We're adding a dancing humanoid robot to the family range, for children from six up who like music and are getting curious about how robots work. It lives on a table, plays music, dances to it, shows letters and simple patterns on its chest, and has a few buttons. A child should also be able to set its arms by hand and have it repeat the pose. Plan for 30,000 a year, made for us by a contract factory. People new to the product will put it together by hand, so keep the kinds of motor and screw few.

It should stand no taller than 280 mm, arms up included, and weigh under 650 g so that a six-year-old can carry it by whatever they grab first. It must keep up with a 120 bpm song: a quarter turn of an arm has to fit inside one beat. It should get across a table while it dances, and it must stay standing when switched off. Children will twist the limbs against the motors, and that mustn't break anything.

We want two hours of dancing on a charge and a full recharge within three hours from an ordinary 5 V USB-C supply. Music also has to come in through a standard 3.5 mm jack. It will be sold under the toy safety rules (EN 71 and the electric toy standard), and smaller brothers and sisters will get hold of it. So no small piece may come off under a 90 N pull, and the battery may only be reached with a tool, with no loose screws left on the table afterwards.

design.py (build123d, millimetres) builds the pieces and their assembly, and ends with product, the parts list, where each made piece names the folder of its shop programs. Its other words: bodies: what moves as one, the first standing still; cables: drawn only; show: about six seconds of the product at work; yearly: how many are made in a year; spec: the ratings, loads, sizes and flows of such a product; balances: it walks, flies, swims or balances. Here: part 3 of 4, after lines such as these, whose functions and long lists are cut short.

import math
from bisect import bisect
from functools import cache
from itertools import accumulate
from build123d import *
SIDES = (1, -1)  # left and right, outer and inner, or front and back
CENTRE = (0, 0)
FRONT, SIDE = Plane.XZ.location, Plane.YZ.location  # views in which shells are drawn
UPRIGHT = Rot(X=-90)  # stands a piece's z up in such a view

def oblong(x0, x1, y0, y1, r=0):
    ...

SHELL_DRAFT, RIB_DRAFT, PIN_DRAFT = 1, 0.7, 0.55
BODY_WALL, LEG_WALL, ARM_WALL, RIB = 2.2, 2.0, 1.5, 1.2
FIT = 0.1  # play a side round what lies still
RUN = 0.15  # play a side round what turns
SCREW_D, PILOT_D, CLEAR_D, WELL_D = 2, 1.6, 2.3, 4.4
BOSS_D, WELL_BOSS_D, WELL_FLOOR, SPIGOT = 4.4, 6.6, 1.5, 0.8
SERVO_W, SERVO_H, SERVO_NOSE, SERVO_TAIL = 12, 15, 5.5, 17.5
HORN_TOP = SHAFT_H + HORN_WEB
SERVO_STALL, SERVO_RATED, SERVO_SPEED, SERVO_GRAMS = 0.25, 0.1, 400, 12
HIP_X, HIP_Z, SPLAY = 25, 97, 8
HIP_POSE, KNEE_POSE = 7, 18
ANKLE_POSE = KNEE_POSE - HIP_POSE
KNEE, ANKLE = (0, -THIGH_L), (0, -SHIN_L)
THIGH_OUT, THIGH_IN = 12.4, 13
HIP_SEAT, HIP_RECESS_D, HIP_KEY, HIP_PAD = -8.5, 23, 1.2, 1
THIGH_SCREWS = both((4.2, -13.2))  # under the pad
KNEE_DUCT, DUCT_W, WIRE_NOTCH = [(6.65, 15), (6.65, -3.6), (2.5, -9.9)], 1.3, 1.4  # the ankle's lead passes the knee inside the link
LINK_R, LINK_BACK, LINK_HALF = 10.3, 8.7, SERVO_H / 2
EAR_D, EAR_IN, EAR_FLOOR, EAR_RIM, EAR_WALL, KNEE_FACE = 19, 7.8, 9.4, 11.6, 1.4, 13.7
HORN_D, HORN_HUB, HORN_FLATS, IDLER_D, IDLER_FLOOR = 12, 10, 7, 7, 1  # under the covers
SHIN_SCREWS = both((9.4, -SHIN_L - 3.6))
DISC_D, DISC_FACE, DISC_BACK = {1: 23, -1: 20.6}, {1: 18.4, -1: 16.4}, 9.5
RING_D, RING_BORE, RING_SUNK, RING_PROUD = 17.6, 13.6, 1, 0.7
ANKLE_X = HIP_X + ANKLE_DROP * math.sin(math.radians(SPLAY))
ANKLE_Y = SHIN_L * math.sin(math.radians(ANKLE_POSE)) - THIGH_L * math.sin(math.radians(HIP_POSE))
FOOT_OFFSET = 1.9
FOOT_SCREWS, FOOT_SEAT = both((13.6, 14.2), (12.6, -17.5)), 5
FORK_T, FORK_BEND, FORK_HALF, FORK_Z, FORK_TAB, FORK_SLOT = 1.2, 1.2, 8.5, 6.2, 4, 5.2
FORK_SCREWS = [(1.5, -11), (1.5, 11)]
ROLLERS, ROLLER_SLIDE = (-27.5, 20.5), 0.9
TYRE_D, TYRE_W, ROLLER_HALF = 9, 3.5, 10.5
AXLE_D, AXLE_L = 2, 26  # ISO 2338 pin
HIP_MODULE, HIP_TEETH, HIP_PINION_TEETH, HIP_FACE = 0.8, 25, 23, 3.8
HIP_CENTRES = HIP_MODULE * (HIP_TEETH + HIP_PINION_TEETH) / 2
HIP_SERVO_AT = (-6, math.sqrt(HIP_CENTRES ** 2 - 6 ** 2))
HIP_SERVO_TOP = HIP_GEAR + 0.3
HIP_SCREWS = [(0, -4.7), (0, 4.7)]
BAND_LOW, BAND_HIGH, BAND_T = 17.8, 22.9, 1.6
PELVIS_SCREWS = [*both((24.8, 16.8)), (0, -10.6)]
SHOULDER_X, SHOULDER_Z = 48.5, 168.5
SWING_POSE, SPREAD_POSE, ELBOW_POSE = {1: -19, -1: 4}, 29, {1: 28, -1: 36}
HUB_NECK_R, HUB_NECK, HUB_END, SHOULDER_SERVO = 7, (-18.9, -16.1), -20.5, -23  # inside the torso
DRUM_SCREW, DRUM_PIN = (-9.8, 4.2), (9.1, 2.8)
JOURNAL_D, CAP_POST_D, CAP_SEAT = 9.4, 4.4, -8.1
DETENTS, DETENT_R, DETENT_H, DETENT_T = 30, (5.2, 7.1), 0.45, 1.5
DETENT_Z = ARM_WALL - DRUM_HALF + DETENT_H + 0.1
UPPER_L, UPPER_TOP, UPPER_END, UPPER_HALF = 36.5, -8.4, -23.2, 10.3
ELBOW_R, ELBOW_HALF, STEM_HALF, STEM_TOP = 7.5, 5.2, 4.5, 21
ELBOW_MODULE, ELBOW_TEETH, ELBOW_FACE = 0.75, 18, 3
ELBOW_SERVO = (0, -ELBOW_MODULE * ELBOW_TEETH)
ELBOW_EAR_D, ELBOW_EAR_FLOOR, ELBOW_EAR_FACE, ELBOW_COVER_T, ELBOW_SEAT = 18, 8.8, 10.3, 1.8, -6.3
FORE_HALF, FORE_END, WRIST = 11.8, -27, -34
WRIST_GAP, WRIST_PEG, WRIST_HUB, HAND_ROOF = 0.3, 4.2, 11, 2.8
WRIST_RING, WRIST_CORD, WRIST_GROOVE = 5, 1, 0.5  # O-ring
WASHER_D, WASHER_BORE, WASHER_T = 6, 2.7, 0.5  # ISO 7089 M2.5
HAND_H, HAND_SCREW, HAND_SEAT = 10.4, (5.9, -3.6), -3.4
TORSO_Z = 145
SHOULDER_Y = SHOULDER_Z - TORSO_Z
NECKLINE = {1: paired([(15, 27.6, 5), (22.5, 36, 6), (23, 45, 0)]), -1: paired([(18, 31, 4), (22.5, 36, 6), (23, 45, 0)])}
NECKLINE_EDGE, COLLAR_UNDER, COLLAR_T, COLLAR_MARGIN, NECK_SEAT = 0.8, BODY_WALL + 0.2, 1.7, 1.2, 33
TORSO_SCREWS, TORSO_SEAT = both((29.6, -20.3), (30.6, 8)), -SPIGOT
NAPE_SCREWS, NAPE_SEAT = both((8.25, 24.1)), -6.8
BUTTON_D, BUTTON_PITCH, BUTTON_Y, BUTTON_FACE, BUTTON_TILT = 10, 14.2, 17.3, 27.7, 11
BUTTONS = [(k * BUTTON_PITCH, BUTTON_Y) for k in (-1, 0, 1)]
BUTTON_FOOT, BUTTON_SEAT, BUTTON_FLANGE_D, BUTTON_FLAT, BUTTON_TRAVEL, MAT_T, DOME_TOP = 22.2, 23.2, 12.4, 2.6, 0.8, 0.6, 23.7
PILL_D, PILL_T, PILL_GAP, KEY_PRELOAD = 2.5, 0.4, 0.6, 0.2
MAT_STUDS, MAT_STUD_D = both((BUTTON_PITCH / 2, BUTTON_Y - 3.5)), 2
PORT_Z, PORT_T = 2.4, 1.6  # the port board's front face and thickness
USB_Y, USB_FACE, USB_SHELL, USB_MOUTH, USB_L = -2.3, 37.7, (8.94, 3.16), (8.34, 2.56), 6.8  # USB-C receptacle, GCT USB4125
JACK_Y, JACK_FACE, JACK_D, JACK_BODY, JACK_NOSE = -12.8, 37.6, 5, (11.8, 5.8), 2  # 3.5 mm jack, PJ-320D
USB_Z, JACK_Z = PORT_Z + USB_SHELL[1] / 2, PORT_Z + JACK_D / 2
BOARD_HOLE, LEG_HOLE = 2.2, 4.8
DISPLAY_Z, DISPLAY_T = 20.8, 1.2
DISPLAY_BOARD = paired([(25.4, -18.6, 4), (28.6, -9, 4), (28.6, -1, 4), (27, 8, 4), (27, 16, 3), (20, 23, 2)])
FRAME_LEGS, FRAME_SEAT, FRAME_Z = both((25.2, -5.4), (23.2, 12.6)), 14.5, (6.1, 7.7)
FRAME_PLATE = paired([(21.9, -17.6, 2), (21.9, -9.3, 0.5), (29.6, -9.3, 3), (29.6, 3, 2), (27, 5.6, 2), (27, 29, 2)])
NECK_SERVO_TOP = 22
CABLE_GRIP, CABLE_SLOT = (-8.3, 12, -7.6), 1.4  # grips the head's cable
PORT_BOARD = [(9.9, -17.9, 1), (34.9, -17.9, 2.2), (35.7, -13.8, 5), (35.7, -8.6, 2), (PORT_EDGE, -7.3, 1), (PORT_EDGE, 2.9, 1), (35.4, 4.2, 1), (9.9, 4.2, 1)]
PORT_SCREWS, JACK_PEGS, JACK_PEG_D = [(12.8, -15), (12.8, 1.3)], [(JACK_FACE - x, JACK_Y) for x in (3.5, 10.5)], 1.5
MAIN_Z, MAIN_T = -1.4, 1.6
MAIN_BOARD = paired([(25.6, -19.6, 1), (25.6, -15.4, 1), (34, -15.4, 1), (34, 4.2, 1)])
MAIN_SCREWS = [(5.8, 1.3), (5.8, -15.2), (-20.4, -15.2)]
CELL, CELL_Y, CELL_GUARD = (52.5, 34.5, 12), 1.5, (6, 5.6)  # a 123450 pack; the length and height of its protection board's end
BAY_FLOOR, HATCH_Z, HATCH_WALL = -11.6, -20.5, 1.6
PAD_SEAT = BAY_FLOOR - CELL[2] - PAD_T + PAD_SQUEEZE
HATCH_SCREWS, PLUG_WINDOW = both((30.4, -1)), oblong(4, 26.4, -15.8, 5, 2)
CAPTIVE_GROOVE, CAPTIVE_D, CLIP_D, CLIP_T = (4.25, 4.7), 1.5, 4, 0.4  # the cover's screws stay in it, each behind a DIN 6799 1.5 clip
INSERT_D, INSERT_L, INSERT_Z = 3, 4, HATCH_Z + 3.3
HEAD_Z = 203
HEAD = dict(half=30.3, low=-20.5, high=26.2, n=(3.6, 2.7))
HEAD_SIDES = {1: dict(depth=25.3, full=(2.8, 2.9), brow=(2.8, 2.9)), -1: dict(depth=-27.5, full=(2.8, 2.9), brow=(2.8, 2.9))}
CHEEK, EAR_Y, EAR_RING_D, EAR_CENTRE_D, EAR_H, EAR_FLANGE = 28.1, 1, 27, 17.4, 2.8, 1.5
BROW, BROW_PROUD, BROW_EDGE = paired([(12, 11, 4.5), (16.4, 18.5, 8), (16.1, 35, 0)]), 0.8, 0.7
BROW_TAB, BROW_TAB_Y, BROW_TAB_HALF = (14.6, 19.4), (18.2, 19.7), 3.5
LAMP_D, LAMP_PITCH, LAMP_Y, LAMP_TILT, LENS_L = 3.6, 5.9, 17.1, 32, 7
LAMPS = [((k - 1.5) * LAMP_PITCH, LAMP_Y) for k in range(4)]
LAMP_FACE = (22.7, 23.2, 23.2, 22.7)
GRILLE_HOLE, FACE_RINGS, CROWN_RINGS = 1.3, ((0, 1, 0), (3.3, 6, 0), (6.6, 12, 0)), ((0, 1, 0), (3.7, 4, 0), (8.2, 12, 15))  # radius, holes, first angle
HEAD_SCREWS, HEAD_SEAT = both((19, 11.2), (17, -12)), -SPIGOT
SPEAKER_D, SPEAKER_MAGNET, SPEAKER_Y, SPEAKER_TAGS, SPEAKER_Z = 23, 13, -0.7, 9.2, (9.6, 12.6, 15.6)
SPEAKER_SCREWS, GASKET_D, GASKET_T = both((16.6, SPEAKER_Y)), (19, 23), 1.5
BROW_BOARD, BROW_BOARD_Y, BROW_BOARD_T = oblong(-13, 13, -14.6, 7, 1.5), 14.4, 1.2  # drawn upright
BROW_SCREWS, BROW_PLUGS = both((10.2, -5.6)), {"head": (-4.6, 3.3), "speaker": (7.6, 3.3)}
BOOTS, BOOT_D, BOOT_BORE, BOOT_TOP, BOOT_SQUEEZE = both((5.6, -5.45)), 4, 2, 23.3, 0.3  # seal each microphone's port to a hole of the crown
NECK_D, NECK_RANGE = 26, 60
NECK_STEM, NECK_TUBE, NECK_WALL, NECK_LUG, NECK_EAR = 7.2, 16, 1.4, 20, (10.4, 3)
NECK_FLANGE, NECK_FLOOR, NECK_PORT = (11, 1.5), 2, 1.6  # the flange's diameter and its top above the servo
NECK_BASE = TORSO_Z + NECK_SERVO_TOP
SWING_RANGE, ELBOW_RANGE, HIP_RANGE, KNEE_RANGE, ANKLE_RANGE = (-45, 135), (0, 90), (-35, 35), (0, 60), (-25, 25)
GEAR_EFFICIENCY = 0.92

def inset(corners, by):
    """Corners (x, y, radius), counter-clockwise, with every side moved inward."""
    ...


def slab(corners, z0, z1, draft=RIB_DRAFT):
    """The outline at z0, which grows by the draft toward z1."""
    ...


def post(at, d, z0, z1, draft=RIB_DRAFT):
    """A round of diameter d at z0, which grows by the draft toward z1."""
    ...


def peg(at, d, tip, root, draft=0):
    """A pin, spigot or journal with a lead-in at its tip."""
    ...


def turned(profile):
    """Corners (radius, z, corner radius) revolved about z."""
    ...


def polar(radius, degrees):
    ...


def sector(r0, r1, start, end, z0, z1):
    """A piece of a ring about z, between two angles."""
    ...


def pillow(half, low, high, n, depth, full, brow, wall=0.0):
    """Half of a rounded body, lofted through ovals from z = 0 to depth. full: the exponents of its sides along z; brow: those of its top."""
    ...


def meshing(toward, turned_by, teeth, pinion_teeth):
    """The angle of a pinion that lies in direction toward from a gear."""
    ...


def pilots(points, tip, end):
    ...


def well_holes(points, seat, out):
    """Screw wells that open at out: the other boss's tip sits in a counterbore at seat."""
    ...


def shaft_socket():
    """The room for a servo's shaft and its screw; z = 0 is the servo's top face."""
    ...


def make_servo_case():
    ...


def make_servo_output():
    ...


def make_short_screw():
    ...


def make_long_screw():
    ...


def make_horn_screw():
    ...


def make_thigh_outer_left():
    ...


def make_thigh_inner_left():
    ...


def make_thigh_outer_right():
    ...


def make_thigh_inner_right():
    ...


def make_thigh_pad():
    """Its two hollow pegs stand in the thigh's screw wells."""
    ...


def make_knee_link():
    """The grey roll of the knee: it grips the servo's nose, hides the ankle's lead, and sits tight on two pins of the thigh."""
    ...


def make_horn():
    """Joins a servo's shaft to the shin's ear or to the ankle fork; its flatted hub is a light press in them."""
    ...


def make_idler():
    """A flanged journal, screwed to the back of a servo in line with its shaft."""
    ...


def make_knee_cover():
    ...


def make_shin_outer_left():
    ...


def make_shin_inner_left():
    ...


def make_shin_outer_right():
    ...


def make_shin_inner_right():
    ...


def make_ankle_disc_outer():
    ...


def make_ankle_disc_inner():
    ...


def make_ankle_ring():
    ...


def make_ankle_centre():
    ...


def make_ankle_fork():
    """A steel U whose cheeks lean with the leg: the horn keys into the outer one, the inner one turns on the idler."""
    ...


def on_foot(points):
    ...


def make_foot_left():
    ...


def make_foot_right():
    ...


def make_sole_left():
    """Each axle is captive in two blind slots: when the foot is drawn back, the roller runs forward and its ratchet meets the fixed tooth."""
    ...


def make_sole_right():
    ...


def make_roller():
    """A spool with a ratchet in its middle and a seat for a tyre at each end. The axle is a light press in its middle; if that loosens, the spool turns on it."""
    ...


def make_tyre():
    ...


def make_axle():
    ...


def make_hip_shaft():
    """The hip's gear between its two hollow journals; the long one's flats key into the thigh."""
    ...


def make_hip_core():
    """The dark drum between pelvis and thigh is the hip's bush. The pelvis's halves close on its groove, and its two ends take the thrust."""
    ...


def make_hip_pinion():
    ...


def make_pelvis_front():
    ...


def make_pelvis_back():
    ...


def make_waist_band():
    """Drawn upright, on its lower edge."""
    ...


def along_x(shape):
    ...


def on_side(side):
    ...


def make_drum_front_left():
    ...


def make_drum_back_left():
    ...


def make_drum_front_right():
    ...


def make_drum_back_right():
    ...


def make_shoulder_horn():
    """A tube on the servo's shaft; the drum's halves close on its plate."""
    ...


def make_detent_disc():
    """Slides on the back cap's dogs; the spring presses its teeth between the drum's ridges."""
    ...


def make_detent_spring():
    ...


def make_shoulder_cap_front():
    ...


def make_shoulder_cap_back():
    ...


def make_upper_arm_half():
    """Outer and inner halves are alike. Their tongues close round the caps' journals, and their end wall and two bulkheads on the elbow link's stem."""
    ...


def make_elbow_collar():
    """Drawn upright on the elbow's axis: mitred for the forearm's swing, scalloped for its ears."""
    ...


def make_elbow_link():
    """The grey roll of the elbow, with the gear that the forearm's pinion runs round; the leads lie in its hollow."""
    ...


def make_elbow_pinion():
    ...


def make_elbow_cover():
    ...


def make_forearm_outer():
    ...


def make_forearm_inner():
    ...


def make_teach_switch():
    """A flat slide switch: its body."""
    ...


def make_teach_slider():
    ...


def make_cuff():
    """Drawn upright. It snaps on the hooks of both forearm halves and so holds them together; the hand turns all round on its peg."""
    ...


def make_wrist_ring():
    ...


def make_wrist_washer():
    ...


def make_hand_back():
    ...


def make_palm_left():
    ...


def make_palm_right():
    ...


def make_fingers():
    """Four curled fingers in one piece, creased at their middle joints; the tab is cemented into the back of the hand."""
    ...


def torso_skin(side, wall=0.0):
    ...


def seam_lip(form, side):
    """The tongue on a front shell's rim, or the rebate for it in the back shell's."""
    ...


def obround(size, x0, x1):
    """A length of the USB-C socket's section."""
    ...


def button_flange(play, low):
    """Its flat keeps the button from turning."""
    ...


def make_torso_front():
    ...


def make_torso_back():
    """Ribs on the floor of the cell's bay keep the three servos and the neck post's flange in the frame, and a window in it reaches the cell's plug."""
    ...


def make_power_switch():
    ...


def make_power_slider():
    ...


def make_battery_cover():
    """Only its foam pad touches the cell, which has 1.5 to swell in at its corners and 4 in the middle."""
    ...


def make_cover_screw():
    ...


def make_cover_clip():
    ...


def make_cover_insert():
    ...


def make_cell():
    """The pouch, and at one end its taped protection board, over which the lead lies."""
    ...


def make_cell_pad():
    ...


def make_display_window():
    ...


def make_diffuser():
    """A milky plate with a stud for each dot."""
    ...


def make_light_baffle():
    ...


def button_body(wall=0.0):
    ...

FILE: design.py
def make_button():
    with BuildPart() as button:
        add(button_body())
        fillet(button.edges().sort_by(Axis.Z)[-1], 0.8)
        add(button_flange(0, BUTTON_FOOT))
        add(button_body(1.3) - post(CENTRE, 2.6, DOME_TOP - KEY_PRELOAD, 32), mode=Mode.SUBTRACT)
    return button.part


def key_dome(wall=0.0):
    """A thin cone that folds, under a solid top whose carbon pill meets the board's contact."""
    z = DISPLAY_Z
    if not wall:
        return turned([(0, z, 0), (3.5, z, 0), (3.5, z + MAT_T, 0), (2.2, z + 2.2, 0), (2.1, DOME_TOP, 0.3), (0, DOME_TOP, 0)])
    tip = z + PILL_GAP + PILL_T / 4
    return turned([(1.5, tip, 0), (0, tip, 0), (0, z - 1, 0), (2.9, z - 1, 0), (2.85, z + MAT_T - 0.1, 0), (1.85, z + 1.8, 0), (1.55, z + 1.8, 0)])


def make_key_pill():
    with BuildPart() as pill:
        add(post(CENTRE, PILL_D, DISPLAY_Z + PILL_GAP, DISPLAY_Z + PILL_GAP + PILL_T, 0))
    return pill.part


def make_key_mat():
    """Pressed over three carbon pills."""
    with BuildPart() as mat:
        add([slab(oblong(-19.4, 19.4, BUTTON_Y - 6.2, BUTTON_Y + 4.6, 2), DISPLAY_Z, DISPLAY_Z + MAT_T, 0), *(Pos(p) * key_dome() for p in BUTTONS),
             *(post(p, MAT_STUD_D - FIT, DISPLAY_Z - DISPLAY_T - 0.6, DISPLAY_Z, 0) for p in MAT_STUDS)])
        add([Pos(p) * room for p in BUTTONS for room in (key_dome(MAT_T), make_key_pill())], mode=Mode.SUBTRACT)
    return mat.part


def servo_bays():
    """The pockets of the shoulder servos and of the neck servo, open to the back."""
    top = SHOULDER_X + SHOULDER_SERVO
    bays = [slab(oblong(s * (top - SERVO_H - 0.05), s * (top + 0.05), SHOULDER_Y - SERVO_TAIL - 0.05, SHOULDER_Y + SERVO_NOSE + 0.05), SERVO_W / 2 + FIT, -8, PIN_DRAFT) for s in SIDES]
    return [*bays, slab(oblong(-SERVO_W / 2 - 0.05, SERVO_W / 2 + 0.05, NECK_SERVO_TOP - SERVO_H - 0.05, NECK_SERVO_TOP + 0.05), SERVO_TAIL + FIT, -8, PIN_DRAFT)]


def neck_duct():
    """Takes the neck servo's lead back under it."""
    floor = NECK_SERVO_TOP - SERVO_H
    return slab(oblong(-WIRE_NOTCH, WIRE_NOTCH, floor - 2.8, floor + 2.6), SERVO_TAIL + 2, -8, PIN_DRAFT)


def make_frame():
    """Carries three servos and two boards. Its legs clamp the display board, a bridge over the neck post's flange takes the pull on the head,
    and a fork that of the head's cable."""
    (back, front), top, rim = FRAME_Z, SHOULDER_X + SHOULDER_SERVO, -SERVO_W / 2 + 0.4
    low, board_back = SHOULDER_Y - SERVO_TAIL, DISPLAY_Z - DISPLAY_T
    neck, nose = (oblong(-SERVO_W / 2 - 1.3, SERVO_W / 2 + 1.3, NECK_SERVO_TOP - SERVO_H - 1.3, y, 0.5) for y in (28, NECK_SERVO_TOP + 1.3))
    flange, stem = NECK_FLANGE[0] / 2 + RUN, NECK_STEM / 2 + FIT
    bearing = UPRIGHT * slab([(-stem, -stem, stem), (stem, -stem, stem), (stem + 0.15, 8, 0), (-stem - 0.15, 8, 0)], NECK_SERVO_TOP, 28, 0)
    clip = Pos(CABLE_GRIP) * (slab(oblong(-1.9, 1.9, -0.7, 0.7), -1.3, back - CABLE_GRIP[2]) - slab(oblong(-CABLE_SLOT / 2, CABLE_SLOT / 2, -2, 2), 0.8, -2))
    with BuildPart() as frame:
        add([slab(FRAME_PLATE, back, front, 0), clip])
        add([*(slab(oblong(s * (top - SERVO_H - 1.3), s * (top + 1.3), low - 1.3, 28.6, 0.5), rim, back) for s in SIDES), slab(neck, rim, back), slab(nose, SERVO_TAIL + 1.3, front),
             *(peg(p, BOSS_D - 0.1, NAPE_SEAT, back, RIB_DRAFT) for p in NAPE_SCREWS), *(post(p, WELL_BOSS_D + 0.2, board_back, front) for p in FRAME_LEGS),
             *(post(p, BOSS_D, PORT_Z, back) for p in PORT_SCREWS), *(post(p, BOSS_D, MAIN_Z, back) for p in MAIN_SCREWS)])
        add([*servo_bays(), bearing, slab(oblong(-flange, flange, NECK_SERVO_TOP - 1, NECK_SERVO_TOP + NECK_FLANGE[1] + 0.05), flange, -8, PIN_DRAFT),
             slab(inset(NECKLINE[1], -COLLAR_MARGIN - FIT), front, -8, PIN_DRAFT), neck_duct(),
             *(slab(oblong(s * (top - 1), s * (top + 3), 11.5, 31), 5, -8) for s in SIDES),
             slab(oblong(-28, 28, low - 3, low + 2), -1.5, -8), *(slab(oblong(s * (top - SERVO_H), s * top, low - 3, low + 2), 0.5, -8) for s in SIDES),
             slab(oblong(-17, 2, -11, 2.4, 2), back, front, 0), slab(oblong(16, 20.4, -13, 2.4, 2), back, front, 0),
             *(hole for p in FRAME_LEGS for hole in (post(p, WELL_D, FRAME_SEAT - WELL_FLOOR, back), post(p, CLEAR_D, back, board_back, 0), post(p, BOSS_D + 0.35, FRAME_SEAT, board_back))),
             *pilots(NAPE_SCREWS, NAPE_SEAT, 4), *pilots(PORT_SCREWS, PORT_Z, front), *pilots(MAIN_SCREWS, MAIN_Z, front)], mode=Mode.SUBTRACT)
    return frame.part


def board(corners, thickness, *holes):
    """A bare circuit board, its underside on z = 0. holes: (places, diameter)."""
    with BuildPart() as plate:
        add(slab(corners, 0, thickness, 0))
        for places, d in holes:
            with Locations(places):
                Hole(d / 2)
    return plate.part


def make_display_board():
    return board(DISPLAY_BOARD, DISPLAY_T, (FRAME_LEGS, LEG_HOLE), (MAT_STUDS, MAT_STUD_D))


def make_port_board():
    return board(PORT_BOARD, PORT_T, (PORT_SCREWS, BOARD_HOLE), (JACK_PEGS, JACK_PEG_D))


def make_usb_socket():
    with BuildPart() as socket:
        add(obround(USB_SHELL, USB_FACE - USB_L, USB_FACE))
        add(obround(USB_MOUTH, USB_FACE - 6.2, USB_FACE), mode=Mode.SUBTRACT)
        add(slab(oblong(USB_FACE - 6.3, USB_FACE - 1.75, USB_Y - 3.35, USB_Y + 3.35), USB_Z - 0.35, USB_Z + 0.35, 0))
    return socket.part


def make_audio_jack():
    (length, width), shoulder = JACK_BODY, JACK_FACE - JACK_NOSE
    with BuildPart() as jack:
        add([slab(oblong(shoulder - length, shoulder, JACK_Y - width / 2, JACK_Y + width / 2), PORT_Z, PORT_Z + JACK_D, 0), along_x(post((-JACK_Z, JACK_Y), JACK_D - FIT, shoulder, JACK_FACE, 0)),
             *(post(p, JACK_PEG_D - 0.2, PORT_Z - 0.8, PORT_Z, 0) for p in JACK_PEGS)])
        add(along_x(post((-JACK_Z, JACK_Y), 3.6, shoulder - length, JACK_FACE, 0)), mode=Mode.SUBTRACT)
    return jack.part


def make_main_board():
    return board(MAIN_BOARD, MAIN_T, (MAIN_SCREWS, BOARD_HOLE))


def collar_body(wall=0.0):
    seat = UPRIGHT * post(CENTRE, NECK_D + 0.9 + 2 * wall, NECK_SEAT - wall, 45, 1)
    return (torso_skin(1, COLLAR_UNDER + wall) + torso_skin(-1, COLLAR_UNDER + wall)) - seat


def collar_limits():
    return slab(inset(NECKLINE[1], -COLLAR_MARGIN), 0, 35, 0) + slab(inset(NECKLINE[-1], -COLLAR_MARGIN), 0, -35, 0)


def make_collar():
    """An arch under the torso's neckline. It is the neck's upper bearing, and its two lugs are the neck's stops."""
    reach, r = NECK_RANGE + NECK_LUG / 2, NECK_TUBE / 2
    with BuildPart() as collar:
        add(collar_body() & collar_limits())
        add(collar_body(COLLAR_T), mode=Mode.SUBTRACT)
        add([UPRIGHT * sector(r + 0.4, r + 2.4, a, a + NECK_LUG, NECK_SEAT, NECK_SEAT + 2.2) for a in (90 + reach, 90 - reach - NECK_LUG)])
        add(UPRIGHT * post(CENTRE, NECK_TUBE + 2 * FIT, 28, 40, 0), mode=Mode.SUBTRACT)
    return collar.part


# ---------------------------------------------------------------- head
@cache
def head_skin(side, wall=0.0):
    return pillow(**HEAD, **HEAD_SIDES[side], wall=wall)


def head_body(side, wall=0.0):
    return head_skin(side, wall) & slab(oblong(wall - CHEEK, CHEEK - wall, -40, 40), 0, side * 35, -PIN_DRAFT)


def rings(pattern):
    return [polar(r, first + 360 * k / count) for r, count, first in pattern for k in range(count)]


def brow_opening(side):
    return slab(inset(BROW, -FIT), 0, side * 35, PIN_DRAFT)


def head_notches(side):
    """For the ears and the neck post."""
    ears = [along_x(post((0, EAR_Y), EAR_CENTRE_D + 2 * FIT, s * (CHEEK - BODY_WALL - 1), s * (CHEEK + 1), 0)) for s in SIDES]
    return [*ears, slab(oblong(-NECK_TUBE / 2 - 0.05, NECK_TUBE / 2 + 0.05, HEAD["low"] - 1, HEAD["low"] + 4), side * (NECK_TUBE / 2 + FIT), 0)]


def head_lip(side):
    grow = 0.3 * (side < 0)
    spans = [slab(oblong(s * (x0 - grow), s * 40, y0 - grow, y1 + grow), -3, 3, 0) for s in SIDES for x0, y0, y1 in ((11.5, -30, -13), (20.5, 14.5, 30))]
    return list(seam_lip(HEAD, side).intersect(Compound(spans)).solids())


def tab_seats(side):
    """A roof over each tab of the brow panel, and a stop at its end."""
    return [slab(oblong(s * (BROW[1][0] - 0.3), s * (BROW_TAB[1] + 1), y, 30), side * z, side * 35) for s in SIDES for y, z in ((BROW_TAB_Y[1] + FIT, 0), (BROW_TAB_Y[0], BROW_TAB_HALF + FIT))]

def make_head_front():
    seat = SPEAKER_Z[2] + 0.7 * GASKET_T
    horn = post((0, SPEAKER_Y), GASKET_D[1] - 1, seat, 35) - post((0, SPEAKER_Y), GASKET_D[0] + 0.4, seat, 35, -2)
    ribs = [horn, *tab_seats(1), *(post(p, BOSS_D, 0, 35) for p in HEAD_SCREWS), *(post(p, BOSS_D, SPEAKER_Z[1], 35) for p in SPEAKER_SCREWS)]
    with BuildPart() as shell:
        add(head_body(1))
        add(head_body(1, BODY_WALL).cut(*ribs), mode=Mode.SUBTRACT)
        add([*head_lip(1), *(peg(p, BOSS_D, HEAD_SEAT, 0) for p in HEAD_SCREWS)])
        add([brow_opening(1), *head_notches(1), *(post(p, GRILLE_HOLE, 18, 35, 0) for p in rings(FACE_RINGS)),
             *pilots(HEAD_SCREWS, HEAD_SEAT, 8), *pilots(SPEAKER_SCREWS, SPEAKER_Z[1], 20)], mode=Mode.SUBTRACT)
    return shell.part


def make_head_back():
    with BuildPart() as shell:
        add(head_body(-1))
        add([head_body(-1, BODY_WALL).cut(*tab_seats(-1), *(post(p, WELL_BOSS_D, 0, -35) for p in HEAD_SCREWS)), *head_lip(-1)], mode=Mode.SUBTRACT)
        add([brow_opening(-1), *head_notches(-1), *well_holes(HEAD_SCREWS, HEAD_SEAT, -35)], mode=Mode.SUBTRACT)
    return shell.part


def whole_head(wall):
    return head_skin(1, wall) + head_skin(-1, wall)


def lamp_pins():
    return [post(p, LAMP_D + 0.06, 16.5, 45, PIN_DRAFT) for p in LAMPS]


def brow_tabs():
    return [UPRIGHT * slab(oblong(s * BROW_TAB[0], s * BROW_TAB[1], -BROW_TAB_HALF, BROW_TAB_HALF, 0.5), *BROW_TAB_Y, 0) for s in SIDES]


def make_brow_panel():
    """Runs from the brow over the crown; its two tabs hook under the shells."""
    board_top = BROW_BOARD_Y + BROW_BOARD_T
    stems = [UPRIGHT * slab(oblong(s * BROW_TAB[0], s * BROW_TAB[1], -3.4, 3.4), BROW_TAB_Y[1], 35) for s in SIDES]
    skin, plan = whole_head(-BROW_PROUD), slab(BROW, -35, 35, 0)
    with BuildPart() as panel:
        add(skin & plan)
        fillet(new_edges(skin, plan, combined=panel.part), BROW_EDGE)
        add(whole_head(BODY_WALL - 0.3).cut(*stems, *(UPRIGHT * post(p, BOSS_D, board_top, 35) for p in BROW_SCREWS),
                                            *(UPRIGHT * post(p, BOOT_D + 2, BOOT_TOP - 2.4, 35) for p in BOOTS)), mode=Mode.SUBTRACT)
        add(brow_tabs())
        add([UPRIGHT * post(p, BOOT_D - FIT, BOOT_TOP - 2.4, BOOT_TOP, 0) for p in BOOTS], mode=Mode.SUBTRACT)
        add([*lamp_pins(), *(UPRIGHT * hole for hole in (*pilots(BROW_SCREWS, board_top, board_top + 7), *(post(p, GRILLE_HOLE, 20, 35, 0) for p in rings(CROWN_RINGS))))], mode=Mode.SUBTRACT)
    return panel.part


def make_lens():
    """A light pipe whose face lies in the brow; z = 0 is the middle of that face."""
    with BuildPart() as lens:
        add(post(CENTRE, LAMP_D + 0.06, -LENS_L, 3, -PIN_DRAFT) - Rot(X=-LAMP_TILT) * on_side(1))
        fillet(lens.edges().sort_by(Axis.Z)[-1], 0.4)
        add(post(CENTRE, LAMP_D + 1, -LENS_L - 1, -LENS_L, 0))
    return lens.part


def make_microphone_boot():
    with BuildPart() as boot:
        Cylinder(BOOT_D / 2, BOOT_TOP - BROW_BOARD_Y - BROW_BOARD_T + BOOT_SQUEEZE, align=(Align.CENTER, Align.CENTER, Align.MAX))
        Hole(BOOT_BORE / 2)
    return boot.part


def make_brow_board():
    return board(BROW_BOARD, BROW_BOARD_T, (BROW_SCREWS, BOARD_HOLE))


def make_ear_ring():
    bore, r = EAR_CENTRE_D / 2 + 0.04, EAR_RING_D / 2
    with BuildPart() as ring:
        add(turned([(bore, 0, 0), (r, 0, 0), (r - 0.3, EAR_H - 0.5, 1.9), (bore + 1.4, EAR_H + 0.1, 1.5), (bore, EAR_H - 0.7, 0.3)]))
    return ring.part


def make_ear_centre():
    """With its ring cemented on, it is a spool that the head's shells close on."""
    r, back = EAR_CENTRE_D / 2, -BODY_WALL - 0.4
    with BuildPart() as centre:
        add(turned([(0, EAR_H - 2.1, 0), (r - 1.7, EAR_H - 2.1, 0.5), (r - 1.5, back - 1.2, 0), (r + EAR_FLANGE, back - 1.2, 0), (r + EAR_FLANGE, back, 0),
                    (r + 0.02, back, 0), (r - 0.03, EAR_H - 0.5, 0.4), (0, EAR_H - 0.5, 0)]))
    return centre.part


def make_speaker():
    back, step, front = SPEAKER_Z
    with BuildPart() as speaker:
        add(turned([(0, back, 0), (SPEAKER_MAGNET / 2, back, 0.4), (SPEAKER_MAGNET / 2, step, 0), (SPEAKER_D / 2, step, 0.3), (SPEAKER_D / 2, front, 0),
                    (GASKET_D[0] / 2, front, 0), (4, front - 1.4, 0), (0, front - 0.6, 0)]))
    return speaker.part


def make_speaker_gasket():
    with BuildPart() as gasket:
        with BuildSketch():
            Circle(GASKET_D[1] / 2)
            Circle(GASKET_D[0] / 2, mode=Mode.SUBTRACT)
        extrude(amount=GASKET_T)
    return gasket.part


def make_speaker_clamp():
    with BuildPart() as clamp:
        with BuildSketch():
            Circle(SPEAKER_MAGNET / 2 + 3.2)
            SlotCenterToCenter(2 * SPEAKER_SCREWS[0][0], 6)
            Circle(SPEAKER_MAGNET / 2 + FIT, mode=Mode.SUBTRACT)
            with Locations([(x, 0) for x, _ in SPEAKER_SCREWS]):
                Circle(CLEAR_D / 2, mode=Mode.SUBTRACT)
        extrude(amount=WELL_FLOOR)
    return clamp.part


def neck_levels():
    """Above the servo's top face: the tube's floor, the foot and the top of the ring that shows, and the underside of the ears."""
    head = HEAD_Z + HEAD["low"] - NECK_BASE
    return 6, TORSO_Z + NECK_SEAT + 0.2 - NECK_BASE, head - 0.1, head + BODY_WALL + 0.3


def neck_windows():
    _, _, top, ears = neck_levels()
    return [slab(oblong(s * NECK_TUBE / 2, s * (NECK_EAR[0] + 0.2), -NECK_EAR[1] - 0.2, NECK_EAR[1] + 0.2), ears, top - 3, 0) for s in SIDES]


def neck_port():
    """Lets the head's cable through with its plug, and is so wide that the post turns from stop to stop without touching the cable."""
    floor, foot, _, _ = neck_levels()
    return slab(oblong(-NECK_TUBE, NECK_TUBE, NECK_PORT, NECK_TUBE), floor - 1, foot - 2, 0)


def make_neck_post():
    """Its tube turns in the collar and its stem in the frame, whose bridge holds its flange down; the head's shells close on its square, under the two ears."""
    floor, foot, top, ears = neck_levels()
    r, end = NECK_TUBE / 2, ears + NECK_WALL
    with BuildPart() as neck:
        add([post(CENTRE, NECK_FLANGE[0], 0.2, NECK_FLANGE[1], 0), post(CENTRE, NECK_STEM, NECK_FLANGE[1], floor, 0), post(CENTRE, NECK_TUBE - 0.1, floor, top - NECK_WALL, PIN_DRAFT),
             sector(r - 0.5, r + 2.2, 90 - NECK_LUG / 2, 90 + NECK_LUG / 2, foot, top - 1),
             turned([(NECK_D / 2 - NECK_WALL, foot, 0), (NECK_D / 2, foot, 0), (NECK_D / 2 - 0.1, top, 0.5), (0, top, 0), (0, top - NECK_WALL, 0), (NECK_D / 2 - NECK_WALL - 0.1, top - NECK_WALL, 0)])])
        add(neck_windows(), mode=Mode.SUBTRACT)
        add([slab(oblong(-r, r, -r, r, 3), top, end, -PIN_DRAFT), slab(oblong(-NECK_EAR[0], NECK_EAR[0], -NECK_EAR[1], NECK_EAR[1], 0.5), ears, end, 0)])
        add([post(CENTRE, NECK_TUBE - 2 * NECK_WALL, floor + NECK_FLOOR, end), post(CENTRE, WELL_D, HORN_TOP, end), *shaft_socket(), neck_port()], mode=Mode.SUBTRACT)
    return neck.part


# ---------------------------------------------------------------- where the links stand
LEFT, RIGHT = SIDES
HAND = {LEFT: "left", RIGHT: "right"}
OVER = Rot(X=180)


def facing(frame, s):
    """A side view turned so that its z points to the robot's left (1) or right (-1)."""
    return frame * Rot(Y=90 - 90 * s)


PELVIS_AT, TORSO_AT, HEAD_AT = (Pos(Z=z) * FRONT for z in (HIP_Z, TORSO_Z, HEAD_Z))
NECK_AT = Pos(Z=NECK_BASE)
EAR_AT = {s: Pos(s * (CHEEK + RUN), 0, HEAD_Z + EAR_Y) * facing(SIDE, s) for s in SIDES}
HIP_AT = {s: Pos(s * HIP_X, 0, HIP_Z) * Rot(Y=-s * SPLAY) * SIDE for s in SIDES}
THIGH_AT = {s: HIP_AT[s] * Rot(Z=-HIP_POSE) for s in SIDES}
KNEE_AT = {s: THIGH_AT[s] * Pos(KNEE) for s in SIDES}
SHIN_AT = {s: KNEE_AT[s] * Rot(Z=KNEE_POSE) for s in SIDES}
ANKLE_AT = {s: SHIN_AT[s] * Pos(ANKLE) for s in SIDES}
FORK_AT = {s: ANKLE_AT[s] * Rot(Z=-ANKLE_POSE) for s in SIDES}
FOOT_AT = {s: Pos(s * ANKLE_X, ANKLE_Y) for s in SIDES}
ROLLER_AT = {s: [FOOT_AT[s] * Pos(s * FOOT_OFFSET, y, TYRE_D / 2) * SIDE for y in ROLLERS] for s in SIDES}
DRUM_AT = {s: Pos(s * SHOULDER_X, 0, SHOULDER_Z) * Rot(X=-SWING_POSE[s]) * FRONT for s in SIDES}
CAP_AT = {s: DRUM_AT[s] * Rot(Z=s * SPREAD_POSE) for s in SIDES}
UPPER_AT = {s: CAP_AT[s] * Rot(Y=90 * s) for s in SIDES}
ELBOW_AT = {s: UPPER_AT[s] * Pos(Y=-UPPER_L) for s in SIDES}
FORE_AT = {s: ELBOW_AT[s] * Rot(Z=-s * ELBOW_POSE[s]) for s in SIDES}
CUFF_AT = {s: FORE_AT[s] * UPRIGHT for s in SIDES}
HAND_AT = {s: FORE_AT[s] * Pos(Y=WRIST - WRIST_GAP) for s in SIDES}
WASHER_Z = WRIST - WRIST_GAP - HAND_ROOF - WASHER_T


def limb_servos(s):
    """Each axis: where its servo's case stands, and where the output and what is screwed to it."""
    hip, top = HIP_AT[s] * Pos(*HIP_SERVO_AT, s * HIP_SERVO_TOP), Pos(Z=LINK_HALF)
    mesh = meshing(math.degrees(math.atan2(*HIP_SERVO_AT[::-1])), 90 - 90 * s - HIP_POSE, HIP_TEETH, HIP_PINION_TEETH)
    shoulder, elbow = Pos(s * (SHOULDER_X + SHOULDER_SERVO), 0, SHOULDER_Z) * facing(SIDE, s), FORE_AT[s] * Pos(*ELBOW_SERVO, ELBOW_HALF)
    return {f"{HAND[s]} shoulder": (shoulder * Rot(Z=180), shoulder * Rot(Z=-s * SWING_POSE[s])),
            f"{HAND[s]} elbow": (elbow * Rot(Z=180), elbow * Rot(Z=meshing(-90, s * ELBOW_POSE[s], ELBOW_TEETH, ELBOW_TEETH))),
            f"{HAND[s]} hip": (facing(hip * Rot(Z=-90), -s), hip * Rot(Z=mesh) * Rot(X=90 + 90 * s)),
            f"{HAND[s]} knee": (facing(KNEE_AT[s], s) * top, facing(SHIN_AT[s], s) * top),
            f"{HAND[s]} ankle": (facing(ANKLE_AT[s], s) * top, facing(FORK_AT[s], s) * top)}


SERVOS = {"neck": (NECK_AT * Rot(Z=180), NECK_AT), **limb_servos(LEFT), **limb_servos(RIGHT)}
FORKED = [f"{HAND[s]} {joint}" for s in SIDES for joint in ("knee", "ankle")]
IDLER_AT = {axis: SERVOS[axis][0] * Pos(Z=-SERVO_H) * OVER for axis in FORKED}


def heads(frame, points, z, way=1, s=1):
    """Screws whose heads bear at z, on the side way of their work."""
    return [frame * Pos(s * x, y, z) * Rot(X=90 - 90 * way) for x, y in points]


SCREWS = {
    "Servo screw": {**{axis: heads(output, [CENTRE], HORN_TOP) for axis, (_, output) in SERVOS.items()},
                    **{f"{axis} idler": heads(at, [CENTRE], IDLER_FLOOR) for axis, at in IDLER_AT.items()}},
    "Cover screw": {"cover": heads(TORSO_AT, HATCH_SCREWS, HATCH_Z - WELL_FLOOR, -1)},
    "Short screw": {"port board": heads(TORSO_AT, PORT_SCREWS, PORT_Z - PORT_T, -1), "main board": heads(TORSO_AT, MAIN_SCREWS, MAIN_Z - MAIN_T, -1),
                    "speaker": heads(HEAD_AT, SPEAKER_SCREWS, SPEAKER_Z[1] - WELL_FLOOR, -1),
                    "brow board": heads(HEAD_AT * UPRIGHT, BROW_SCREWS, BROW_BOARD_Y, -1),
                    **{f"{HAND[s]} {name}": places for s in SIDES for name, places in {
                        "shin": heads(facing(SHIN_AT[s], s), SHIN_SCREWS, SPIGOT + WELL_FLOOR), "fork": heads(FOOT_AT[s], FORK_SCREWS, FORK_Z + FORK_T, s=s),
                        "sole": heads(FOOT_AT[s], on_foot(FOOT_SCREWS), FOOT_SEAT - WELL_FLOOR, -1, s), "drum": heads(DRUM_AT[s], [DRUM_SCREW], -SPIGOT - WELL_FLOOR, -1, s),
                        "wrist": heads(CUFF_AT[s], [CENTRE], WASHER_Z, -1)}.items()}},
    "Long screw": {"pelvis": heads(PELVIS_AT, PELVIS_SCREWS, -SPIGOT - WELL_FLOOR, -1), "frame": heads(TORSO_AT, FRAME_LEGS, FRAME_SEAT - WELL_FLOOR, -1),
                   "torso": heads(TORSO_AT, TORSO_SCREWS, TORSO_SEAT - WELL_FLOOR, -1) + heads(TORSO_AT, NAPE_SCREWS, NAPE_SEAT - WELL_FLOOR, -1),
                   "head": heads(HEAD_AT, HEAD_SCREWS, HEAD_SEAT - WELL_FLOOR, -1),
                   **{f"{HAND[s]} {name}": places for s in SIDES for name, places in {
                       "hip shaft": heads(facing(THIGH_AT[s], s), HIP_SCREWS, HIP_SEAT + LEG_WALL + HIP_PAD), "thigh": heads(facing(THIGH_AT[s], s), THIGH_SCREWS, SPIGOT + WELL_FLOOR),
                       "caps": heads(CAP_AT[s], [CENTRE], CAP_SEAT - WELL_FLOOR, -1), "forearm": heads(FORE_AT[s], [CENTRE], ELBOW_SEAT - WELL_FLOOR, -1),
                       "palm": heads(HAND_AT[s], [HAND_SCREW], HAND_SEAT, -1, s)}.items()}}}
SCREW_LIST = {kind: [(group, at) for group, places in groups.items() for at in places] for kind, groups in SCREWS.items()}

if __name__ == "__main__":
    servo_case, servo_output, servo_screw, short_screw, long_screw = make_servo_case(), make_servo_output(), make_horn_screw(), make_short_screw(), make_long_screw()
    button, key_pill, lens, boot, ear_ring, ear_centre = make_button(), make_key_pill(), make_lens(), make_microphone_boot(), make_ear_ring(), make_ear_centre()
    cover_screw, cover_clip, cover_insert = make_cover_screw(), make_cover_clip(), make_cover_insert()
    hip_shaft, hip_core, hip_pinion, thigh_pad, knee_link = make_hip_shaft(), make_hip_core(), make_hip_pinion(), make_thigh_pad(), make_knee_link()
    horn, idler, knee_cover, ankle_fork, roller, tyre, axle = make_horn(), make_idler(), make_knee_cover(), make_ankle_fork(), make_roller(), make_tyre(), make_axle()
    disc_outer, disc_inner, ankle_ring, ankle_centre = make_ankle_disc_outer(), make_ankle_disc_inner(), make_ankle_ring(), make_ankle_centre()
    shoulder_horn, detent_disc, detent_spring, cap_front, cap_back = make_shoulder_horn(), make_detent_disc(), make_detent_spring(), make_shoulder_cap_front(), make_shoulder_cap_back()
    upper_half, elbow_collar, elbow_link, elbow_pinion, elbow_cover = make_upper_arm_half(), make_elbow_collar(), make_elbow_link(), make_elbow_pinion(), make_elbow_cover()
    forearm_outer, forearm_inner, teach_switch, teach_slider = make_forearm_outer(), make_forearm_inner(), make_teach_switch(), make_teach_slider()
    cuff, wrist_ring, wrist_washer, hand_back, fingers = make_cuff(), make_wrist_ring(), make_wrist_washer(), make_hand_back(), make_fingers()
    assembly = Compound(children=[
        TORSO_AT * make_torso_front(),  # Torso front-1
        TORSO_AT * make_torso_back(),  # Torso back-1
        TORSO_AT * make_collar(),  # Collar-1
        TORSO_AT * make_display_window(),  # Display window-1
        TORSO_AT * make_diffuser(),  # Diffuser-1
        TORSO_AT * make_light_baffle(),  # Light baffle-1
        *[TORSO_AT * Pos(p) * button for p in BUTTONS],  # Button
        TORSO_AT * make_key_mat(),  # Key mat-1
        *[TORSO_AT * Pos(p) * key_pill for p in BUTTONS],  # Key pill
        TORSO_AT * make_frame(),  # Frame-1
        TORSO_AT * Pos(Z=DISPLAY_Z - DISPLAY_T) * make_display_board(),  # Display board-1
        TORSO_AT * Pos(Z=PORT_Z - PORT_T) * make_port_board(),  # Port board-1
        TORSO_AT * make_usb_socket(),  # USB socket-1
        TORSO_AT * make_audio_jack(),  # Audio jack-1
        TORSO_AT * Pos(Z=MAIN_Z - MAIN_T) * make_main_board(),  # Main board-1
        TORSO_AT * Pos(0, CELL_Y, PAD_SEAT) * make_cell_pad(),  # Cell pad-1
        TORSO_AT * Pos(0, CELL_Y, BAY_FLOOR - CELL[2]) * make_cell(),  # Cell-1
        TORSO_AT * make_battery_cover(),  # Battery cover-1
        *[at * cover_screw for _, at in SCREW_LIST["Cover screw"]],  # Cover screw
        *[at * cover_clip for at in heads(TORSO_AT, HATCH_SCREWS, HATCH_Z - WELL_FLOOR + CAPTIVE_GROOVE[0])],  # Cover clip
        *[at * cover_insert for at in heads(TORSO_AT, HATCH_SCREWS, INSERT_Z, -1)],  # Cover insert
        TORSO_AT * make_power_switch(),  # Power switch-1
        TORSO_AT * make_power_slider(),  # Power slider-1
        NECK_AT * make_neck_post(),  # Neck post-1
        HEAD_AT * make_head_front(),  # Head front-1
        HEAD_AT * make_head_back(),  # Head back-1
        HEAD_AT * make_brow_panel(),  # Brow panel-1
        *[HEAD_AT * Pos(*LAMPS[k], LAMP_FACE[k]) * lens for k in (0, 3)],  # Green lens
        *[HEAD_AT * Pos(*LAMPS[k], LAMP_FACE[k]) * lens for k in (1, 2)],  # Smoked lens
        HEAD_AT * UPRIGHT * Pos(Z=BROW_BOARD_Y) * make_brow_board(),  # Brow board-1
        *[HEAD_AT * UPRIGHT * Pos(*p, BOOT_TOP) * boot for p in BOOTS],  # Microphone boot
        *[EAR_AT[s] * ear_ring for s in SIDES],  # Ear ring
        *[EAR_AT[s] * ear_centre for s in SIDES],  # Ear centre
        HEAD_AT * Pos(Y=SPEAKER_Y) * make_speaker(),  # Speaker-1
        HEAD_AT * Pos(0, SPEAKER_Y, SPEAKER_Z[2] - 0.3 * GASKET_T) * make_speaker_gasket(),  # Speaker gasket-1
        HEAD_AT * Pos(0, SPEAKER_Y, SPEAKER_Z[1] - WELL_FLOOR) * make_speaker_clamp(),  # Speaker clamp-1
        PELVIS_AT * make_pelvis_front(),  # Pelvis front-1
        PELVIS_AT * make_pelvis_back(),  # Pelvis back-1
        Pos(Z=HIP_Z + BAND_LOW) * make_waist_band(),  # Waist band-1
        *[SERVOS[f"{HAND[s]} hip"][1] * hip_pinion for s in SIDES],  # Hip pinion
        *[facing(THIGH_AT[s], s) * hip_shaft for s in SIDES],  # Hip shaft
        *[facing(HIP_AT[s], s) * hip_core for s in SIDES],  # Hip core
        THIGH_AT[LEFT] * make_thigh_outer_left(),  # Thigh outer left-1
        THIGH_AT[LEFT] * make_thigh_inner_left(),  # Thigh inner left-1
        THIGH_AT[RIGHT] * make_thigh_outer_right(),  # Thigh outer right-1
        THIGH_AT[RIGHT] * make_thigh_inner_right(),  # Thigh inner right-1
        *[facing(THIGH_AT[s], s) * Pos(Z=THIGH_OUT) * thigh_pad for s in SIDES],  # Thigh pad
        *[KNEE_AT[s] * knee_link for s in SIDES],  # Knee link
        SHIN_AT[LEFT] * make_shin_outer_left(),  # Shin outer left-1
        SHIN_AT[LEFT] * make_shin_inner_left(),  # Shin inner left-1
        SHIN_AT[RIGHT] * make_shin_outer_right(),  # Shin outer right-1
        SHIN_AT[RIGHT] * make_shin_inner_right(),  # Shin inner right-1
        *[facing(SHIN_AT[s], t) * Pos(Z=EAR_RIM) * knee_cover for s in SIDES for t in (s, -s)],  # Knee cover
        *[SERVOS[axis][1] * horn for axis in FORKED],  # Horn
        *[IDLER_AT[axis] * idler for axis in FORKED],  # Idler
        *[FOOT_AT[s] * Rot(Z=90 - 90 * s) * ankle_fork for s in SIDES],  # Ankle fork
        *[facing(FORK_AT[s], s) * Pos(Z=DISC_BACK) * disc_outer for s in SIDES],  # Ankle disc outer
        *[facing(FORK_AT[s], -s) * Pos(Z=DISC_BACK) * disc_inner for s in SIDES],  # Ankle disc inner
        *[facing(FORK_AT[s], s) * Pos(Z=DISC_FACE[1] - RING_SUNK) * ankle_ring for s in SIDES],  # Ankle ring
        *[facing(FORK_AT[s], s) * Pos(Z=DISC_FACE[1] - RING_SUNK) * ankle_centre for s in SIDES],  # Ankle centre
        FOOT_AT[LEFT] * make_foot_left(),  # Foot left-1
        FOOT_AT[LEFT] * make_sole_left(),  # Sole left-1
        FOOT_AT[RIGHT] * make_foot_right(),  # Foot right-1
        FOOT_AT[RIGHT] * make_sole_right(),  # Sole right-1
        *[at * roller for s in SIDES for at in ROLLER_AT[s]],  # Roller
        *[at * Pos(Z=-AXLE_L / 2) * axle for s in SIDES for at in ROLLER_AT[s]],  # Axle
        *[facing(at, t) * Pos(Z=ROLLER_HALF - TYRE_W - 0.3) * tyre for s in SIDES for at in ROLLER_AT[s] for t in SIDES],  # Tyre
        *[SERVOS[f"{HAND[s]} shoulder"][1] * shoulder_horn for s in SIDES],  # Shoulder horn
        DRUM_AT[LEFT] * make_drum_front_left(),  # Drum front left-1
        DRUM_AT[LEFT] * make_drum_back_left(),  # Drum back left-1
        DRUM_AT[RIGHT] * make_drum_front_right(),  # Drum front right-1
        DRUM_AT[RIGHT] * make_drum_back_right(),  # Drum back right-1
        *[CAP_AT[s] * Pos(Z=DETENT_Z) * detent_disc for s in SIDES],  # Detent disc
        *[CAP_AT[s] * Pos(Z=DETENT_Z + DETENT_T) * detent_spring for s in SIDES],  # Detent spring
        *[CAP_AT[s] * cap_front for s in SIDES],  # Shoulder cap front
        *[CAP_AT[s] * cap_back for s in SIDES],  # Shoulder cap back
        *[facing(UPPER_AT[s], t) * upper_half for s in SIDES for t in SIDES],  # Upper arm half
        *[ELBOW_AT[s] * UPRIGHT * elbow_collar for s in SIDES],  # Elbow collar
        *[ELBOW_AT[s] * elbow_link for s in SIDES],  # Elbow link
        *[SERVOS[f"{HAND[s]} elbow"][1] * elbow_pinion for s in SIDES],  # Elbow pinion
        *[FORE_AT[s] * forearm_outer for s in SIDES],  # Forearm outer
        *[FORE_AT[s] * forearm_inner for s in SIDES],  # Forearm inner
        *[facing(FORE_AT[s], t) * Pos(Z=ELBOW_EAR_FACE) * elbow_cover for s in SIDES for t in SIDES],  # Elbow cover
        *[FORE_AT[s] * teach_switch for s in SIDES],  # Teach switch
        *[FORE_AT[s] * teach_slider for s in SIDES],  # Teach slider
        *[CUFF_AT[s] * cuff for s in SIDES],  # Cuff
        *[CUFF_AT[s] * Pos(Z=WRIST + (WRIST_GROOVE - WRIST_GAP) / 2) * wrist_ring for s in SIDES],  # Wrist ring
        *[CUFF_AT[s] * Pos(Z=WASHER_Z) * wrist_washer for s in SIDES],  # Wrist washer
        *[HAND_AT[s] * hand_back for s in SIDES],  # Hand back
        HAND_AT[LEFT] * make_palm_left(),  # Palm left-1
        HAND_AT[RIGHT] * make_palm_right(),  # Palm right-1
        *[HAND_AT[s] * fingers for s in SIDES],  # Fingers
        *[case * servo_case for case, _ in SERVOS.values()],  # Servo
        *[output * servo_output for _, output in SERVOS.values()],  # Servo output
        *[at * servo_screw for _, at in SCREW_LIST["Servo screw"]],  # Servo screw
        *[at * short_screw for _, at in SCREW_LIST["Short screw"]],  # Short screw
        *[at * long_screw for _, at in SCREW_LIST["Long screw"]],  # Long screw
    ])


# ---------------------------------------------------------------- the product
X, Y, Z = (1, 0, 0), (0, 1, 0), (0, 0, 1)
WHITE, BLUE, GREY, DARK, BLACK = "#f2f2f2 plastic", "#4577b5 plastic", "#8e8e8e plastic", "#4a4a4a plastic", "#1c1c1c plastic"
ACETAL = "acetal (POM)"


def point(frame, *at):
    return [round(v, 3) for v in (frame * Pos(*at or CENTRE)).position]


def way(frame, local, sign=1):
    return [round(sign * v, 5) for v in (frame * Pos(local)).position - frame.position]


def screws(group):
    return [f"{kind}-{k + 1}" for kind, listed in SCREW_LIST.items() for k, (name, _) in enumerate(listed) if name == group]


def servo(axis):
    return [f"{piece}-{list(SERVOS).index(axis) + 1}" for piece in ("Servo", "Servo output")]


def copies(name, s, count):
    """The copies of a piece that one side has."""
    return [f"{name}-{k + 1 + count * (s == RIGHT)}" for k in range(count)]


def own(s, *names):
    return [copies(name, s, 1)[0] for name in names]


def handed(s, *names):
    return [f"{name} {HAND[s]}-1" for name in names]


def made(material, finish, *names, **more):
    return {name: {"folder": name.lower().replace(" ", "_"), "material": material, "finish": finish, **more} for name in names}


def pair(*names):
    return [f"{name} {hand}" for name in names for hand in HAND.values()]


def hinge(name, on, moves, frame, axis, limits=None, pose=0, **more):
    return {"name": name, "type": "hinge", "on": on, "moves": moves, "at": point(frame), "axis": axis, **({"range": [a - pose for a in limits]} if limits else {}), **more}


def slide(name, on, at, axis, limits, **more):
    return {"name": name, "type": "slide", "on": on, "moves": name, "at": at, "axis": axis, "range": limits, **more}


def stop(joint, at, *between):
    return {"joint": joint, "at": at, "between": list(between)}


def drive(axis, ratio=None):
    gain = ratio * GEAR_EFFICIENCY if ratio else 1
    return {"joint": axis, "by": servo(axis), "rated": round(SERVO_RATED * gain, 3), "peak": round(SERVO_STALL * gain, 3), "speed": round(SERVO_SPEED / (ratio or 1))}


def put(what, come_from=None, travel=40, **more):
    return {"put": [what] if isinstance(what, str) else list(what), **({"from": list(come_from), "travel": travel} if come_from else {}), **more}


def group(name, *steps):
    return {"group": name, "steps": list(steps)}


def geared_servo(axis, driven):
    """A servo with its horn or pinion screwed on."""
    along = way(SERVOS[axis][1], Z)
    return group(f"{axis} servo", put(servo(axis)), put(driven, along, 15), put(screws(axis), along, 25))

def leg(s):
    side = HAND[s]
    hip, knee, ankle, thigh, shin, foot, pinion_body = (f"{side} {name}" for name in ("hip", "knee", "ankle", "thigh", "shin", "foot", "hip pinion"))
    thigh_outer, thigh_inner, shin_outer, shin_inner, shoe, sole = handed(s, "Thigh outer", "Thigh inner", "Shin outer", "Shin inner", "Foot", "Sole")
    shaft, core, wheel, pad, link, fork = own(s, "Hip shaft", "Hip core", "Hip pinion", "Thigh pad", "Knee link", "Ankle fork")
    outer, inner, ring, centre = own(s, "Ankle disc outer", "Ankle disc inner", "Ankle ring", "Ankle centre")
    covers, horns, idlers, rollers, axles = (copies(name, s, 2) for name in ("Knee cover", "Horn", "Idler", "Roller", "Axle"))
    tyres = [copies("Tyre", s, 4)[k:k + 2] for k in (0, 2)]
    rolling = [f"{side} {end} roller" for end in ("toe", "heel")]
    out, inward = way(HIP_AT[s], Z, s), way(HIP_AT[s], Z, -s)
    forks = [[put(horns[k], out, 20), put(screws(axis), out, 20), put(idlers[k], inward, 20), put(screws(f"{axis} idler"), inward, 20)] for k, axis in enumerate((knee, ankle))]
    return {
        "bodies": {pinion_body: [wheel, servo(hip)[1], *screws(hip)],
                   thigh: [shaft, thigh_outer, thigh_inner, pad, link, servo(knee)[0], idlers[0], *screws(f"{knee} idler"), *screws(f"{hip} shaft"), *screws(thigh)],
                   shin: [shin_outer, shin_inner, *covers, horns[0], servo(knee)[1], servo(ankle)[0], idlers[1], *screws(knee), *screws(f"{ankle} idler"), *screws(shin)],
                   foot: [shoe, sole, fork, outer, inner, ring, centre, horns[1], servo(ankle)[1], *screws(ankle), *screws(f"{side} fork"), *screws(f"{side} sole")],
                   **{body: [rollers[k], axles[k], *tyres[k]] for k, body in enumerate(rolling)}},
        # Pad, covers and discs are small parts: they are bonded for good, to ABS by solvent and to the fork by cyanoacrylate
        "joins": [[pad, thigh_outer, "glue"], [covers[0], shin_outer, "glue"], [covers[1], shin_inner, "glue"], [outer, fork, "glue"], [inner, fork, "glue"],
                  [horns[0], shin_outer, "press"], [horns[1], fork, "press"], [ring, outer, "glue"], [centre, outer, "glue"], *([piece, rollers[k], "press"] for k in (0, 1) for piece in (axles[k], *tyres[k]))],
        "joints": [hinge(hip, "torso", thigh, HIP_AT[s], way(HIP_AT[s], Z, -1), HIP_RANGE, HIP_POSE),
                   hinge(pinion_body, "torso", pinion_body, SERVOS[hip][1], way(HIP_AT[s], Z, -1)),
                   hinge(knee, thigh, shin, KNEE_AT[s], way(KNEE_AT[s], Z), KNEE_RANGE, KNEE_POSE),
                   hinge(ankle, shin, foot, ANKLE_AT[s], way(ANKLE_AT[s], Z, -1), ANKLE_RANGE, ANKLE_POSE),
                   *({**slide(body, foot, point(at), [0, -1, 0], {"slide": [0, ROLLER_SLIDE], "turn": [0, 360]}), "type": "turn-slide", "about": list(X)} for body, at in zip(rolling, ROLLER_AT[s]))],
        "couples": [{"follows": pinion_body, "drive": hip, "ratio": -HIP_TEETH / HIP_PINION_TEETH, "between": [wheel, shaft]}],
        "drives": [drive(hip, HIP_TEETH / HIP_PINION_TEETH), drive(knee), drive(ankle)],
        "order": [
            *(group(body, put(rollers[k]), put(axles[k], X, 30), put(tyres[k][0], X, 10), put(tyres[k][1], (-1, 0, 0), 10)) for k, body in enumerate(rolling)),
            group(foot, put(sole), *(put(f"@{body}", Z, 15) for body in rolling), put(fork, Z, 10), put(screws(f"{side} fork"), Z, 30), put(shoe, Z), put(screws(f"{side} sole"), (0, 0, -1), 15)),
            geared_servo(hip, wheel),
            group(f"{side} leg", put(shaft), put(core, out, 15), put(thigh_inner, out, 15), put(screws(f"{hip} shaft"), out, 20), put(link, out, 20), put(servo(knee), out, 25),
                  put(thigh_outer, out, 20), put(screws(thigh), out, 25), put(pad, out, 10), put(shin_inner, inward, 30), put(servo(ankle), out, 25), put(shin_outer, out, 25),
                  put(screws(shin), out, 25), *forks[0], put(covers[0], out, 10), put(covers[1], inward, 15), put(f"@{foot}", way(FORK_AT[s], Y, -1)), *forks[1],
                  put(outer, out, 20), put(inner, inward, 20), put(ring, out, 10), put(centre, out, 10), put(f"@{hip} servo", way(HIP_AT[s], (*(v / HIP_CENTRES for v in HIP_SERVO_AT), 0)), 20))]}
